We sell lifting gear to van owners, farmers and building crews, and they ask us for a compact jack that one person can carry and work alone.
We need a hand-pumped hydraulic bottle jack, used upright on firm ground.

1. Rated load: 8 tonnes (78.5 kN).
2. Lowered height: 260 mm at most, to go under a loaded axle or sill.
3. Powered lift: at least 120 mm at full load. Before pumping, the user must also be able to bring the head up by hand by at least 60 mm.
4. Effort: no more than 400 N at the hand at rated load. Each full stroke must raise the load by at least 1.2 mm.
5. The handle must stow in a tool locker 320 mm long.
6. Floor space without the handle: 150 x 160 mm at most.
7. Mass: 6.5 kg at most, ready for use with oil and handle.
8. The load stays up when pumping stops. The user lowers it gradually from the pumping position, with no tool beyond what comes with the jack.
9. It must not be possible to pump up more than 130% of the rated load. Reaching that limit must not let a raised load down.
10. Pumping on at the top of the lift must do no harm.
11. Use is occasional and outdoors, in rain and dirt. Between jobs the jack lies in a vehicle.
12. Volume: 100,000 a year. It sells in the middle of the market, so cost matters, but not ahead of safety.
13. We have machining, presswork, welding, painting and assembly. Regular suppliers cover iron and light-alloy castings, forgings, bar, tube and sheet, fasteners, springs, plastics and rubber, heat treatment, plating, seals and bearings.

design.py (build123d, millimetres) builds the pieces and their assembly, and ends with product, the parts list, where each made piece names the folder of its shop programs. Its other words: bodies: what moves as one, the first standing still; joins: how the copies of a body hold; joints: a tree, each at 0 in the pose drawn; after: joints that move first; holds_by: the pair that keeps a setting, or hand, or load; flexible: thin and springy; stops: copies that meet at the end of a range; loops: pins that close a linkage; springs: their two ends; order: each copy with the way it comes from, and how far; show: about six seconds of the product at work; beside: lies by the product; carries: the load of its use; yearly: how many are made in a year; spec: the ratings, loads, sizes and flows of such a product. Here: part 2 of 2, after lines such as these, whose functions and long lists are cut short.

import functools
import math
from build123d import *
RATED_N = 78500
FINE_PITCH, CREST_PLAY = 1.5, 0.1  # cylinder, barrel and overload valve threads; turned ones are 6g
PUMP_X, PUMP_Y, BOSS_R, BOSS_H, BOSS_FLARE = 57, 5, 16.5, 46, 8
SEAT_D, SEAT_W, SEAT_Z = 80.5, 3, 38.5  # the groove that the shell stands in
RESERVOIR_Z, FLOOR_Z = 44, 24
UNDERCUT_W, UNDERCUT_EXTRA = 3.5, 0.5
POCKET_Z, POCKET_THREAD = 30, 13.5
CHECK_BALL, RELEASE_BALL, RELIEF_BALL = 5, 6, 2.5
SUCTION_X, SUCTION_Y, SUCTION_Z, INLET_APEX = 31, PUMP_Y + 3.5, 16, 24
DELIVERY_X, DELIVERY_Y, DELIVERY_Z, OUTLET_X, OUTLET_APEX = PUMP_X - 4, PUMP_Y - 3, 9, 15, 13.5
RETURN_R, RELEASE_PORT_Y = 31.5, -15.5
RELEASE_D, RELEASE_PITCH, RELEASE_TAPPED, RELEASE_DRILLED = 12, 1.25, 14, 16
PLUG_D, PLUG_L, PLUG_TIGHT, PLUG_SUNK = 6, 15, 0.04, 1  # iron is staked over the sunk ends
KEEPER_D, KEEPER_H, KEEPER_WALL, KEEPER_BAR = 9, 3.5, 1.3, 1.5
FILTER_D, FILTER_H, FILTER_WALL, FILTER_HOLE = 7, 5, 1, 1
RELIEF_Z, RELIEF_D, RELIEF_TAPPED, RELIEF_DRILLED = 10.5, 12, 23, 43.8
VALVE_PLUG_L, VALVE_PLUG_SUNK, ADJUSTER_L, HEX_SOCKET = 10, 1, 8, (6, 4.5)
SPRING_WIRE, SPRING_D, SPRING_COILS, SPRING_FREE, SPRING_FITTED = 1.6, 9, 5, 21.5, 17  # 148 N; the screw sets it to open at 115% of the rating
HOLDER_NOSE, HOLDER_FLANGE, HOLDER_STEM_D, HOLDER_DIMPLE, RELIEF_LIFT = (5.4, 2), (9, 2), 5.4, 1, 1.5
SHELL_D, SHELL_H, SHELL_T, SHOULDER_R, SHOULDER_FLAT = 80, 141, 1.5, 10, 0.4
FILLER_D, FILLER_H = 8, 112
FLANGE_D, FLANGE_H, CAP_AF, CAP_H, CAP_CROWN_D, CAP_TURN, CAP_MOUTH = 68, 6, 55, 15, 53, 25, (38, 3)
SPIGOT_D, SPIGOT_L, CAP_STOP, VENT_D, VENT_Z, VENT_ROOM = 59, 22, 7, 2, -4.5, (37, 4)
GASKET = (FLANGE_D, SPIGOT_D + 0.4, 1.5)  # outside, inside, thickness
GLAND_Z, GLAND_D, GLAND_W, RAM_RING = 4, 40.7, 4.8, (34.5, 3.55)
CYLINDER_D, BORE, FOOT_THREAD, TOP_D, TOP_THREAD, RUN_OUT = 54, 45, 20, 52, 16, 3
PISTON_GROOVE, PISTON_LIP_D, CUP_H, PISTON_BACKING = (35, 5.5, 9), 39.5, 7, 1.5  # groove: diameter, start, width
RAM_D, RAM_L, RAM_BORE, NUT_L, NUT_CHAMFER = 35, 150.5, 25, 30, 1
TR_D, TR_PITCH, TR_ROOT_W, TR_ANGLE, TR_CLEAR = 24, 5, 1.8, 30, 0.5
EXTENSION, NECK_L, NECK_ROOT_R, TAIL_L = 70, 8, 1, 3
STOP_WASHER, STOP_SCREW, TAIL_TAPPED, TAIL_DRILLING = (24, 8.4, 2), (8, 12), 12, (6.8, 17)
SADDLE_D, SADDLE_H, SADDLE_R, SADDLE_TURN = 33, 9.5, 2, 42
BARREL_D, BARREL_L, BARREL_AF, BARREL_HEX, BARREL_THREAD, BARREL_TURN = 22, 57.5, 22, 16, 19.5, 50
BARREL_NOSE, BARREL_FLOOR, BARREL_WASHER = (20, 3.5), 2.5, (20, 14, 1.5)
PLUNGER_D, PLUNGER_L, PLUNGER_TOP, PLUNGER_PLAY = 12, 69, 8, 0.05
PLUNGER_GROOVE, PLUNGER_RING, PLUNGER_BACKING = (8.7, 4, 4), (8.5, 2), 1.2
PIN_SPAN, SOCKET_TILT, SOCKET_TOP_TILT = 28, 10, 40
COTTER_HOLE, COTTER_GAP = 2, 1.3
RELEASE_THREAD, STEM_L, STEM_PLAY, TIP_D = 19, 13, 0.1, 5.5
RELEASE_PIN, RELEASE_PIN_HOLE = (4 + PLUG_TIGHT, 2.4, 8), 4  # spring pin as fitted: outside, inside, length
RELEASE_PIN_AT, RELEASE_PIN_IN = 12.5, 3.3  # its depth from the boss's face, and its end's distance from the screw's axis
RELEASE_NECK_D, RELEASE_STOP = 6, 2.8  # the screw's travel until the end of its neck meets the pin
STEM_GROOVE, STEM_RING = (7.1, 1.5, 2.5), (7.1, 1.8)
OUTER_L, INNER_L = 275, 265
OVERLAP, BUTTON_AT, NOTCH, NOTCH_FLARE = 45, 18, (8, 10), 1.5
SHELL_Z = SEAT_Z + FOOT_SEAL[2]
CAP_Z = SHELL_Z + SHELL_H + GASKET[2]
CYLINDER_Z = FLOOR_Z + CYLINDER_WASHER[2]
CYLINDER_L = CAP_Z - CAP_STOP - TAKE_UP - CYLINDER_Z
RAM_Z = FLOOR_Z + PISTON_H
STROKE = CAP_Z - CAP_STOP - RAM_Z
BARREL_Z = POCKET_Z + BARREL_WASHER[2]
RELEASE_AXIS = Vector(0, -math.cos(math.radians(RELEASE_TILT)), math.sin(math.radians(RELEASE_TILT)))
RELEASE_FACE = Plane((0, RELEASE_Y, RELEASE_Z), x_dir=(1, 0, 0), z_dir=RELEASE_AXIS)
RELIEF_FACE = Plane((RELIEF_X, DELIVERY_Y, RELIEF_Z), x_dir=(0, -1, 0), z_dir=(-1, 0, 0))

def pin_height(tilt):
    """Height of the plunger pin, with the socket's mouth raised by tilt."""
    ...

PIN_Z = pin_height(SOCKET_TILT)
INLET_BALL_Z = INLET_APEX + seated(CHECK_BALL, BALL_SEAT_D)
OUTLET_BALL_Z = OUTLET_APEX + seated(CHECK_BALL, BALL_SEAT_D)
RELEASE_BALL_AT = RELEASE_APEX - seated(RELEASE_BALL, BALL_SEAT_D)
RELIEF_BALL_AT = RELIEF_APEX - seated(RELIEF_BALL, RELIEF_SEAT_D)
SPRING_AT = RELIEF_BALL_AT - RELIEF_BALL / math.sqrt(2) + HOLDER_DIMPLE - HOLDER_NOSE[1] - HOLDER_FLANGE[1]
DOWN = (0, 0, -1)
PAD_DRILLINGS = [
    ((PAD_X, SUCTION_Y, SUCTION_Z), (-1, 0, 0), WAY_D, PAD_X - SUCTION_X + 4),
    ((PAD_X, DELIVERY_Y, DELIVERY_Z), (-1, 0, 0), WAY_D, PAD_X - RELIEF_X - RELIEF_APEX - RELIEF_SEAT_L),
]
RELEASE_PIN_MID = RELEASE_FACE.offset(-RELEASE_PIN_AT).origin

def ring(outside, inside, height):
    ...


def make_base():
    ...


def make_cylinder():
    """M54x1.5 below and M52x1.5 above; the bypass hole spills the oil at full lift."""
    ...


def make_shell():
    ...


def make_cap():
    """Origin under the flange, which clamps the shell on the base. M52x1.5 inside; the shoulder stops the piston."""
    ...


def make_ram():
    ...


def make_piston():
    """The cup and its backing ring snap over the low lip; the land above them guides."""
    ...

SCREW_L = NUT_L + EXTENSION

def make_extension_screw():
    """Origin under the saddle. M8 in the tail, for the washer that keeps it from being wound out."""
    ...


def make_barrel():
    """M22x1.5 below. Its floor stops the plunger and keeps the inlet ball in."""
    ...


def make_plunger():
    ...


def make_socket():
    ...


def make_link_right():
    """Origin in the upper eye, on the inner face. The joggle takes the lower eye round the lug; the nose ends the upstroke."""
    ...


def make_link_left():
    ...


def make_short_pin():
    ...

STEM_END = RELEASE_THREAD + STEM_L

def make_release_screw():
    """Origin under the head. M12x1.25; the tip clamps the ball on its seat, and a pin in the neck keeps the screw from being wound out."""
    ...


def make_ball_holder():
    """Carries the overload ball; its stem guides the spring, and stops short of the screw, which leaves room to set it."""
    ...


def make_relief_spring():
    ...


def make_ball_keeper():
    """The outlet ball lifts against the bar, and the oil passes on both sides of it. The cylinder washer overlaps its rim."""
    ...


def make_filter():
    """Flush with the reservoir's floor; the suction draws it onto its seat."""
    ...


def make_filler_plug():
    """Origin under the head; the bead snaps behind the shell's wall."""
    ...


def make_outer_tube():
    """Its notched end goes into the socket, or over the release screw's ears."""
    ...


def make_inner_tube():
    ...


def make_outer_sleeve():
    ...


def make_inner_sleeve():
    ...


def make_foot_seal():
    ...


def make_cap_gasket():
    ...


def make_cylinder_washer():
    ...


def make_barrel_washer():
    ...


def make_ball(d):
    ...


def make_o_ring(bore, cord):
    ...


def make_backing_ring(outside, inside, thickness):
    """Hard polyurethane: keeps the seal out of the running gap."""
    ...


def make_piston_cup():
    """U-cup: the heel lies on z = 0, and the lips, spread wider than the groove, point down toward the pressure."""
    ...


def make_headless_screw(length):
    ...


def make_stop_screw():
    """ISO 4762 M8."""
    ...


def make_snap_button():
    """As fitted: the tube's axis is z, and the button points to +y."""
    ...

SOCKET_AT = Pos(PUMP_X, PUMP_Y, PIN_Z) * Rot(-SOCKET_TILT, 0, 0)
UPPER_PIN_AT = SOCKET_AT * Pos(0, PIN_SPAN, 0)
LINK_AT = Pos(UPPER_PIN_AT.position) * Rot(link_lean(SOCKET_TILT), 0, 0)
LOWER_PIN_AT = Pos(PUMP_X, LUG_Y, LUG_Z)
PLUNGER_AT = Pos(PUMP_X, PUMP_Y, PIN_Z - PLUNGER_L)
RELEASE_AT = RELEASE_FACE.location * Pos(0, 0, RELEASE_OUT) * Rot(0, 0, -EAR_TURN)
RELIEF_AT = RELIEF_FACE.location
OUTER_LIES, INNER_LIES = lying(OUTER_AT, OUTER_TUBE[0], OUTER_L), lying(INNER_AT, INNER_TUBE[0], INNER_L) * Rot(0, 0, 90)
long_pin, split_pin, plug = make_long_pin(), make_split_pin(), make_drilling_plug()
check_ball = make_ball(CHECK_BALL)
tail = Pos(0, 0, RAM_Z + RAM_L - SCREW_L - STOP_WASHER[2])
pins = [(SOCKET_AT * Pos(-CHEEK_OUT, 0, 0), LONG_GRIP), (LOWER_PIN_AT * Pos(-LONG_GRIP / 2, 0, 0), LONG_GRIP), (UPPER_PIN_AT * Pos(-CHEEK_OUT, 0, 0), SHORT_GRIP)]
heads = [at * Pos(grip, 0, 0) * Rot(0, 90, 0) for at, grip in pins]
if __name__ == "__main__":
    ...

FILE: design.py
    cotters = [at * Pos(-COTTER_GAP, 0, 0) * Rot(90, 0, 0) * Rot(0, 0, 90) for at, _ in pins]
    piston_backing_z = sum(PISTON_GROOVE[1:]) - PISTON_BACKING
    plunger_backing_z = sum(PLUNGER_GROOVE[1:]) - PLUNGER_BACKING
    assembly = Compound(children=[
        make_base(),  # Base-1

        *[Plane(mouth, z_dir=(1, 0, 0)).location * Pos(0, 0, -PLUG_SUNK) * plug for mouth, *_ in PAD_DRILLINGS],  # Drilling plug
        Pos(PUMP_X, SUCTION_Y, INLET_BALL_Z) * check_ball,  # Check ball-1
        Pos(OUTLET_X, DELIVERY_Y, OUTLET_BALL_Z) * check_ball,  # Check ball-2
        Pos(OUTLET_X, DELIVERY_Y, FLOOR_Z - KEEPER_H) * make_ball_keeper(),  # Ball keeper-1
        Pos(SUCTION_X, SUCTION_Y, RESERVOIR_Z - FILTER_H) * make_filter(),  # Filter-1
        RELEASE_FACE.location * Pos(0, 0, -RELEASE_BALL_AT) * make_ball(RELEASE_BALL),  # Release ball-1
        RELEASE_AT * make_release_screw(),  # Release screw-1
        RELEASE_AT * Pos(0, 0, STEM_GROOVE[1] + STEM_GROOVE[2] / 2 - STEM_END) * make_o_ring(*STEM_RING),  # Release O-ring-1
        Plane(RELEASE_PIN_MID + Vector(RELEASE_PIN_IN, 0, 0), z_dir=(1, 0, 0)).location * ring(*RELEASE_PIN),  # Release pin-1
        RELIEF_AT * Pos(0, 0, -RELIEF_BALL_AT) * make_ball(RELIEF_BALL),  # Overload ball-1
        RELIEF_AT * Pos(0, 0, -SPRING_AT) * make_ball_holder(),  # Ball holder-1
        RELIEF_AT * Pos(0, 0, -SPRING_AT) * make_relief_spring(),  # Overload spring-1
        RELIEF_AT * Pos(0, 0, SPRING_FITTED + ADJUSTER_L - SPRING_AT) * make_headless_screw(ADJUSTER_L),  # Adjusting screw-1
        RELIEF_AT * Pos(0, 0, -VALVE_PLUG_SUNK) * make_headless_screw(VALVE_PLUG_L),  # Valve plug-1
        Pos(0, 0, FLOOR_Z) * make_cylinder_washer(),  # Cylinder washer-1
        Pos(0, 0, CYLINDER_Z) * make_cylinder(),  # Cylinder-1
        Pos(0, 0, FLOOR_Z) * make_piston(),  # Piston-1
        Pos(0, 0, FLOOR_Z + piston_backing_z) * make_piston_cup(),  # Piston cup-1
        Pos(0, 0, FLOOR_Z + piston_backing_z) * make_backing_ring(BORE, PISTON_GROOVE[0], PISTON_BACKING),  # Piston backing ring-1
        Pos(0, 0, RAM_Z) * Rot(0, 0, SADDLE_TURN) * make_ram(),  # Ram-1
        Pos(0, 0, RAM_Z + RAM_L) * Rot(0, 0, SADDLE_TURN) * make_extension_screw(),  # Extension screw-1
        tail * ring(*STOP_WASHER),  # Stop washer-1
        tail * Rot(180, 0, 0) * make_stop_screw(),  # Stop screw-1
        Pos(0, 0, SEAT_Z) * make_foot_seal(),  # Foot seal-1
        Pos(0, 0, SHELL_Z) * make_shell(),  # Shell-1
        Pos(0, SHELL_D / 2, SHELL_Z + FILLER_H) * Rot(-90, 0, 0) * make_filler_plug(),  # Filler plug-1
        Pos(0, 0, CAP_Z - GASKET[2]) * make_cap_gasket(),  # Cap gasket-1
        Pos(0, 0, CAP_Z) * Rot(0, 0, CAP_TURN) * make_cap(),  # Cap-1
        Pos(0, 0, CAP_Z + GLAND_Z + RAM_RING[1] / 2) * make_o_ring(*RAM_RING),  # Ram O-ring-1
        Pos(PUMP_X, PUMP_Y, POCKET_Z) * make_barrel_washer(),  # Barrel washer-1
        Pos(PUMP_X, PUMP_Y, BARREL_Z) * Rot(0, 0, BARREL_TURN) * make_barrel(),  # Pump barrel-1
        PLUNGER_AT * make_plunger(),  # Plunger-1
        PLUNGER_AT * Pos(0, 0, (PLUNGER_GROOVE[1] + plunger_backing_z) / 2) * make_o_ring(*PLUNGER_RING),  # Plunger O-ring-1
        PLUNGER_AT * Pos(0, 0, plunger_backing_z) * make_backing_ring(PLUNGER_D, PLUNGER_GROOVE[0], PLUNGER_BACKING),  # Plunger backing ring-1
        SOCKET_AT * make_socket(),  # Socket-1
        LINK_AT * make_link_right(),  # Link right-1
        LINK_AT * make_link_left(),  # Link left-1
        *[at * long_pin for at in heads[:2]],  # Long pin
        heads[2] * make_short_pin(),  # Short pin-1
        *[at * split_pin for at in cotters],  # Split pin
        OUTER_LIES * make_outer_tube(),  # Outer handle tube-1
        OUTER_LIES * make_outer_sleeve(),  # Outer sleeve-1
        INNER_LIES * make_inner_tube(),  # Inner handle tube-1
        INNER_LIES * make_inner_sleeve(),  # Inner sleeve-1
        INNER_LIES * Pos(0, 0, INNER_L - BUTTON_AT) * make_snap_button(),  # Snap button-1
    ])

RED, BLACK = "#c4141c paint", "#26282b plastic"  # bores, seats, fits and threads are masked, and stay bare
UP, ACROSS = [0, 0, 1], [1, 0, 0]
RELEASE_TURNS = 2
RELEASE_LIFT = RELEASE_TURNS * RELEASE_PITCH
INLET_LIFT = BARREL_Z - INLET_BALL_Z - CHECK_BALL / 2
OUTLET_LIFT = FLOOR_Z - KEEPER_H - OUTLET_BALL_Z - CHECK_BALL / 2
PUMP_LOW = BARREL_Z + BARREL_FLOOR + PLUNGER_L - PIN_Z
PUMP_HIGH = pin_height(SOCKET_TOP_TILT) - PIN_Z
RATED_BAR = round(10 * RATED_N / (math.pi / 4 * BORE**2))
PLUNGER_N = round(RATED_N * (PLUNGER_D / BORE) ** 2)  # 357 N for a hand 45 from the end of the 483 lever, about 390 N with friction

IN_RESERVOIR, IN_PUMP, UNDER_PISTON = (0, RETURN_R, RESERVOIR_Z + 10), (PUMP_X, PUMP_Y, BARREL_Z + BARREL_FLOOR + 2), (0, RELEASE_PORT_Y, FLOOR_Z - 1)


def made(folder, material, finish, **more):
    return {"folder": folder, "material": material, "finish": finish, **more}


def thread(male, d, pitch, start, end):
    return {"male": male, "d": d, "pitch": pitch, "from": list(start), "to": list(end)}


def put(name, way=UP, travel=30, **more):
    return {"put": [name], "from": list(way), "travel": travel, **more}


product = {
    "name": "Hydraulic bottle jack, 8 tonnes",
    "yearly": 100000,
    "pieces": {
        "Base": made("base", "ductile iron", RED, threads=[
            thread(False, CYLINDER_D, FINE_PITCH, (0, 0, RESERVOIR_Z), (0, 0, CYLINDER_Z + UNDERCUT_W)),
            thread(False, RELIEF_D, FINE_PITCH, RELIEF_FACE.origin, RELIEF_FACE.offset(-RELIEF_TAPPED).origin),
            thread(False, BARREL_D, FINE_PITCH, (PUMP_X, PUMP_Y, BOSS_H), (PUMP_X, PUMP_Y, BOSS_H - POCKET_THREAD)),
            thread(False, RELEASE_D, RELEASE_PITCH, RELEASE_FACE.origin, RELEASE_FACE.offset(-RELEASE_TAPPED).origin)]),
        "Cylinder": made("cylinder", "steel C45", "steel", threads=[
            thread(True, CYLINDER_D, FINE_PITCH, (0, 0, 0), (0, 0, FOOT_THREAD)),
            thread(True, TOP_D, FINE_PITCH, (0, 0, CYLINDER_L), (0, 0, CYLINDER_L - TOP_THREAD))]),
        "Shell": made("shell", "steel DC01", RED),
        "Cap": made("cap", "ductile iron", RED, threads=[thread(False, TOP_D, FINE_PITCH, (0, 0, -SPIGOT_L), (0, 0, -CAP_STOP - UNDERCUT_W))]),
        "Ram": made("ram", "alloy steel 42CrMo4", "chrome"),  # drawn as plated: ground 0.04 smaller, then hard-chromed 0.02 thick outside; the thread is bare and greased
        "Piston": made("piston", "steel C45", "steel"),
        "Extension screw": made("extension_screw", "alloy steel 42CrMo4", RED),  # red only on the saddle; the thread is bare and greased
        "Pump barrel": made("barrel", "steel C45", RED, threads=[thread(True, BARREL_D, FINE_PITCH, (0, 0, BARREL_NOSE[1]), (0, 0, BARREL_THREAD))]),
        "Plunger": made("plunger", "steel C45", "chrome"),  # drawn as plated, like the ram
        "Socket": made("socket", "structural steel S355", RED),
        "Link right": made("link_right", "structural steel S355", RED),
        "Link left": made("link_left", "structural steel S355", RED),
        "Long pin": made("long_pin", "bolt steel 23MnB4", RED),
        "Short pin": made("short_pin", "bolt steel 23MnB4", RED),

        "Release screw": made("release_screw", "cold-heading steel C10C", RED, threads=[thread(True, RELEASE_D, RELEASE_PITCH, (0, 0, -RELEASE_THREAD), (0, 0, 0))]),
        "Ball holder": made("ball_holder", "cold-heading steel C10C", "steel"),
        "Overload spring": made("relief_spring", "spring steel", "steel"),
        "Drilling plug": made("drilling_plug", "bolt steel 23MnB4", RED),
        "Ball keeper": made("ball_keeper", "PA6", "white plastic"),
        "Filter": made("filter", "PA6", "white plastic"),
        "Cylinder washer": made("cylinder_washer", "copper", "copper"),
        "Barrel washer": made("barrel_washer", "copper", "copper"),
        "Foot seal": made("foot_seal", "PA6", "white plastic"),
        "Cap gasket": made("cap_gasket", "PA6", "#c4141c plastic"),
        "Filler plug": made("filler_plug", "rubber NBR", "black rubber"),
        "Outer handle tube": made("outer_tube", "steel C45", RED),
        "Inner handle tube": made("inner_tube", "steel C45", RED),
        "Outer sleeve": made("outer_sleeve", "TPE", BLACK),
        "Inner sleeve": made("inner_sleeve", "TPE", BLACK),
        "Check ball": {"bought": f"BALL {CHECK_BALL}"},
        "Release ball": {"bought": f"BALL {RELEASE_BALL}"},
        "Overload ball": {"bought": f"BALL {RELIEF_BALL}"},
        "Adjusting screw": {"bought": "set screw DIN 913 M12x1.5 x 8", "material": "alloy steel", "finish": "blackened steel", "grams": 5.5,
                            "threads": [thread(True, RELIEF_D, FINE_PITCH, (0, 0, 0), (0, 0, -ADJUSTER_L))]},
        "Valve plug": {"bought": "taper screw plug DIN906 M12x1.5, steel, hexagon socket 6", "material": "mild steel S235", "finish": "blackened steel", "grams": 6.9,
                       "threads": [{**thread(True, RELIEF_D, FINE_PITCH, (0, 0, 0), (0, 0, -VALVE_PLUG_L)), "taper": "1:16"}]},
        "Stop washer": {"bought": "large washer ISO7093 M8, 24 x 2, zinc steel", "material": "mild steel", "finish": "zinc steel", "grams": 6.2},
        "Stop screw": {"bought": "ISO4762 M{}x{}".format(*STOP_SCREW)},
        **{f"{name} O-ring": {"bought": "ORING {}x{}".format(*size), "material": "rubber NBR"}
           for name, size in (("Ram", RAM_RING), ("Plunger", PLUNGER_RING), ("Release", STEM_RING))},
        "Piston cup": {"bought": "hydraulic seal 35 x 45 x 7, polyurethane u-cup, 700 bar with a back-up ring", "material": "TPU", "finish": "blue", "grams": 4.2},
        "Piston backing ring": {"bought": "solid back-up ring 35 x 45 x 1.5", "material": "TPU", "finish": "white plastic", "grams": 1.1},
        "Plunger backing ring": {"bought": "scarf-cut back-up ring 8.7 x 12 x 1.2", "material": "TPU", "finish": "white plastic", "grams": 0.1},
        "Release pin": {"bought": "slotted spring pin ISO 8752, 4 x 8", "material": "spring steel", "finish": "blackened steel", "grams": 0.5},
        "Split pin": {"bought": "split pin ISO 1234, 2 x 16", "material": "mild steel", "finish": "zinc steel", "grams": 0.4, "flexible": True},  # not springy: it goes in straight, and its legs are then bent open
        "Snap button": {"bought": "tube snap button 6 mm, single, 4.5 high, for 19 x 2 tube", "material": "spring steel", "finish": "zinc steel", "grams": 3.9, "flexible": True},
    },
    "bodies": {
        "frame": ["Base-1"],
        "ram": ["Ram-1", "Piston-1", "Piston cup-1", "Piston backing ring-1"],
        "saddle": ["Extension screw-1", "Stop washer-1", "Stop screw-1"],
        "plunger": ["Plunger-1", "Plunger O-ring-1", "Plunger backing ring-1"],
        "socket": ["Socket-1", "Long pin-1", "Split pin-1", "Short pin-1", "Split pin-3"],  # the pins float in their holes
        "links": ["Link right-1", "Link left-1", "Long pin-2", "Split pin-2"],  # two loose plates on two pins, which move as one
        "release screw": ["Release screw-1", "Release O-ring-1"],
        "release ball": ["Release ball-1"],
        "inlet ball": ["Check ball-1"],
        "outlet ball": ["Check ball-2"],
        "overload ball": ["Overload ball-1", "Ball holder-1"],  # only the spring keeps them together
    },
    "joins": [
        # The plugs seal metal to metal; the keeper is also trapped under the cylinder washer
        ["Drilling plug-1", "Base-1", "press"], ["Drilling plug-2", "Base-1", "press"], ["Ball keeper-1", "Base-1", "press"],
        ["Filter-1", "Base-1", "press"], ["Piston-1", "Ram-1", "press"], ["Release pin-1", "Base-1", "press"],
        ["Filler plug-1", "Shell-1", "snap"], ["Piston cup-1", "Piston-1", "snap"],
        ["Outer sleeve-1", "Outer handle tube-1", "press"], ["Inner sleeve-1", "Inner handle tube-1", "press"],  # stretched on
        ["Snap button-1", "Inner handle tube-1", "snap"],
    ],
    "joints": [
        # The oil holds the ram, which is also free to turn; under load the bypass ends its lift 4 mm before the stop
        {"name": "lift", "type": "slide", "on": "frame", "moves": "ram", "at": [0, 0, RAM_Z], "axis": UP, "range": [0, STROKE], "holds_by": "load"},
        {"name": "extension", "type": "screw", "on": "ram", "moves": "saddle", "at": [0, 0, RAM_Z + RAM_L], "axis": UP, "pitch": TR_PITCH, "range": [0, 360 * EXTENSION / TR_PITCH]},
        {"name": "pump", "type": "slide", "on": "frame", "moves": "plunger", "at": [PUMP_X, PUMP_Y, PIN_Z - PLUNGER_L], "axis": UP, "range": [PUMP_LOW, PUMP_HIGH], "holds_by": ["Plunger O-ring-1", "Pump barrel-1"]},
        {"name": "handle", "type": "hinge", "on": "plunger", "moves": "socket", "at": SOCKET_AT.position, "axis": [-1, 0, 0]},
        {"name": "rock", "type": "hinge", "on": "frame", "moves": "links", "at": LOWER_PIN_AT.position, "axis": ACROSS},
        # Two turns open it fully; the pin stops it at 2.2, because beyond three its O-ring would leave the bore
        {"name": "release", "type": "screw", "on": "frame", "moves": "release screw", "at": RELEASE_FACE.origin, "axis": RELEASE_AXIS, "pitch": RELEASE_PITCH, "range": [0, 360 * RELEASE_STOP / RELEASE_PITCH]},
        # The balls roll loose in their rooms; the oil lifts them, and the screw, their weight or the spring seats them
        {"name": "drain", "type": "slide", "on": "frame", "moves": "release ball", "at": RELEASE_FACE.offset(-RELEASE_BALL_AT).origin, "axis": RELEASE_AXIS, "range": [0, RELEASE_LIFT], "after": {"release": 360 * RELEASE_TURNS}, "holds_by": "load"},
        {"name": "inlet", "type": "slide", "on": "frame", "moves": "inlet ball", "at": [PUMP_X, SUCTION_Y, INLET_BALL_Z], "axis": UP, "range": [0, INLET_LIFT], "holds_by": "load"},
        {"name": "outlet", "type": "slide", "on": "frame", "moves": "outlet ball", "at": [OUTLET_X, DELIVERY_Y, OUTLET_BALL_Z], "axis": UP, "range": [0, OUTLET_LIFT], "holds_by": "load"},
        {"name": "overload", "type": "slide", "on": "frame", "moves": "overload ball", "at": RELIEF_FACE.offset(-RELIEF_BALL_AT).origin, "axis": [-1, 0, 0], "range": [0, RELIEF_LIFT], "holds_by": "load"},
    ],
    "loops": [{"between": ["links", "socket"], "at": UPPER_PIN_AT.position, "axis": ACROSS}],
    "stops": [
        {"joint": "lift", "at": 0, "between": ["Piston-1", "Base-1"]}, {"joint": "lift", "at": STROKE, "between": ["Piston-1", "Cap-1"]},
        {"joint": "extension", "at": 0, "between": ["Extension screw-1", "Ram-1"]},
        {"joint": "extension", "at": 360 * EXTENSION / TR_PITCH, "between": ["Stop washer-1", "Ram-1"]},
        {"joint": "pump", "at": PUMP_LOW, "between": ["Plunger-1", "Pump barrel-1"]}, {"joint": "pump", "at": PUMP_HIGH, "between": ["Plunger-1", "Link right-1"]},
        {"joint": "release", "at": 0, "between": ["Release screw-1", "Release ball-1"]},
        {"joint": "release", "at": 360 * RELEASE_STOP / RELEASE_PITCH, "between": ["Release screw-1", "Release pin-1"]},
        {"joint": "drain", "at": 0, "between": ["Release ball-1", "Base-1"]}, {"joint": "drain", "at": RELEASE_LIFT, "between": ["Release ball-1", "Release screw-1"]},
        {"joint": "inlet", "at": 0, "between": ["Check ball-1", "Base-1"]}, {"joint": "inlet", "at": INLET_LIFT, "between": ["Check ball-1", "Pump barrel-1"]},
        {"joint": "outlet", "at": 0, "between": ["Check ball-2", "Base-1"]}, {"joint": "outlet", "at": OUTLET_LIFT, "between": ["Check ball-2", "Ball keeper-1"]},
        {"joint": "overload", "at": 0, "between": ["Overload ball-1", "Base-1"]}, {"joint": "overload", "at": RELIEF_LIFT, "between": ["Ball holder-1", "Adjusting screw-1"]},
    ],
    "springs": [{"copy": "Overload spring-1", "from": ["overload ball", RELIEF_FACE.offset(-SPRING_AT).origin], "to": ["frame", RELIEF_FACE.offset(SPRING_FITTED - SPRING_AT).origin]}],
    "order": [
        {"put": ["Base-1"]},
        {"put": ["Drilling plug-1", "Drilling plug-2"], "from": ACROSS, "travel": 16},  # iron is then staked over their ends
        {"put": ["Check ball-1", "Check ball-2"], "from": UP, "travel": 40},  # each of the four balls is struck once with a drift, which coins its seat
        put("Ball keeper-1"), put("Filter-1"),
        # The adjusting screw is set on the test rig and locked with threadlocker, so the plug, with sealant, really goes in after the test
        *[put(name, (-1, 0, 0), 50) for name in ("Overload ball-1", "Ball holder-1", "Overload spring-1", "Adjusting screw-1", "Valve plug-1")],
        put("Release ball-1", RELEASE_AXIS, 40),
        {"group": "release", "steps": [{"put": ["Release screw-1"]}, put("Release O-ring-1", -RELEASE_AXIS, 12)]},
        put("@release", RELEASE_AXIS, 40),
        put("Release pin-1", ACROSS, 15),
        put("Cylinder washer-1"), put("Cylinder-1"),  # 400 Nm, which beds the copper
        {"group": "piston", "steps": [{"put": ["Piston-1"]}, put("Piston backing ring-1", DOWN, 15), put("Piston cup-1", DOWN, 15)]},
        {"group": "ram", "steps": [{"put": ["Ram-1"]}, put("Extension screw-1", UP, SCREW_L + 10, lead=TR_PITCH, at=[0, 0, RAM_Z]),
                                   put("Stop washer-1", DOWN, 80), put("Stop screw-1", DOWN, 90), put("@piston", DOWN, 20)]},  # the stop screw with threadlocker
        put("@ram", UP, CYLINDER_L + 10),
        put("Foot seal-1", UP, 200), put("Shell-1", UP, 200), put("Cap gasket-1", UP, 40),
        {"group": "cap", "steps": [{"put": ["Cap-1"]}, put("Ram O-ring-1", UP, 15)]},
        put("@cap", UP, 60),  # 60 Nm, which clamps the shell with 7 kN
        put("Barrel washer-1"), put("Pump barrel-1"),
        {"group": "plunger", "steps": [{"put": ["Plunger-1"]}, put("Plunger backing ring-1", DOWN, 12), put("Plunger O-ring-1", DOWN, 12)]},
        put("@plunger", UP, 55),
        put("Link right-1"), put("Link left-1"), put("Long pin-2", ACROSS), put("Split pin-2", (0, -1, 0), 15),
        put("Socket-1"), put("Long pin-1", ACROSS), put("Short pin-1", ACROSS),
        *[put(name, Vector(0, -1, 0).rotate(Axis.X, -SOCKET_TILT), 15) for name in ("Split pin-1", "Split pin-3")],
        put("Filler plug-1", (0, 1, 0), 10),  # after filling with grade 32 oil up to the hole and bleeding; the oil is not drawn
        put("Outer handle tube-1"), put("Outer sleeve-1", -Plane(OUTER_LIES).z_dir, 20),
        put("Inner handle tube-1"), put("Inner sleeve-1", -Plane(INNER_LIES).z_dir, 20), put("Snap button-1", Plane(INNER_LIES).z_dir, 55),
    ],
    "beside": ["Outer handle tube-1", "Outer sleeve-1", "Inner handle tube-1", "Inner sleeve-1", "Snap button-1"],  # in use, plugged together and into the socket
    "carries": [{"on": ["Extension screw-1"], "newtons": RATED_N}],
    "spec": {
        "size": [None, None, 210],
        "loads": [{"in": "Cylinder-1", "bar": RATED_BAR}, {"in": "Pump barrel-1", "bar": RATED_BAR}, {"joint": "pump", "newtons": PLUNGER_N}],
        "flows": [
            {"of": "oil", "bar": 1, "in": IN_RESERVOIR, "out": IN_PUMP, "open": {"inlet": INLET_LIFT}, "shut": {"inlet": 0}, "bore": 1},
            {"of": "oil", "bar": RATED_BAR, "in": IN_PUMP, "out": UNDER_PISTON, "open": {"outlet": OUTLET_LIFT}, "shut": {"outlet": 0}, "bore": 1},
            {"of": "oil", "bar": RATED_BAR, "in": UNDER_PISTON, "out": IN_RESERVOIR, "open": {"release": 360 * RELEASE_TURNS, "drain": RELEASE_LIFT}, "shut": {"release": 0, "drain": 0}, "bore": 1},
            {"of": "oil", "bar": RATED_BAR, "in": IN_PUMP, "out": IN_RESERVOIR, "open": {"overload": RELIEF_LIFT}, "shut": {"overload": 0}, "bore": 0.5},
        ],
    },
    "show": [
        {"move": {"extension": 2880}, "seconds": 1},
        *[step for k in (1, 2, 3, 4) for step in (
            {"move": {"pump": PUMP_HIGH, "inlet": INLET_LIFT, "outlet": 0}, "seconds": 0.45},
            {"move": {"pump": PUMP_LOW, "inlet": 0, "outlet": OUTLET_LIFT, "lift": k * STROKE / 4}, "seconds": 0.5})],
        {"move": {"release": 360 * RELEASE_TURNS, "outlet": 0, "pump": 0}, "seconds": 0.6},
        {"move": {"drain": RELEASE_LIFT, "lift": 0}, "seconds": 1.2},
    ],
}
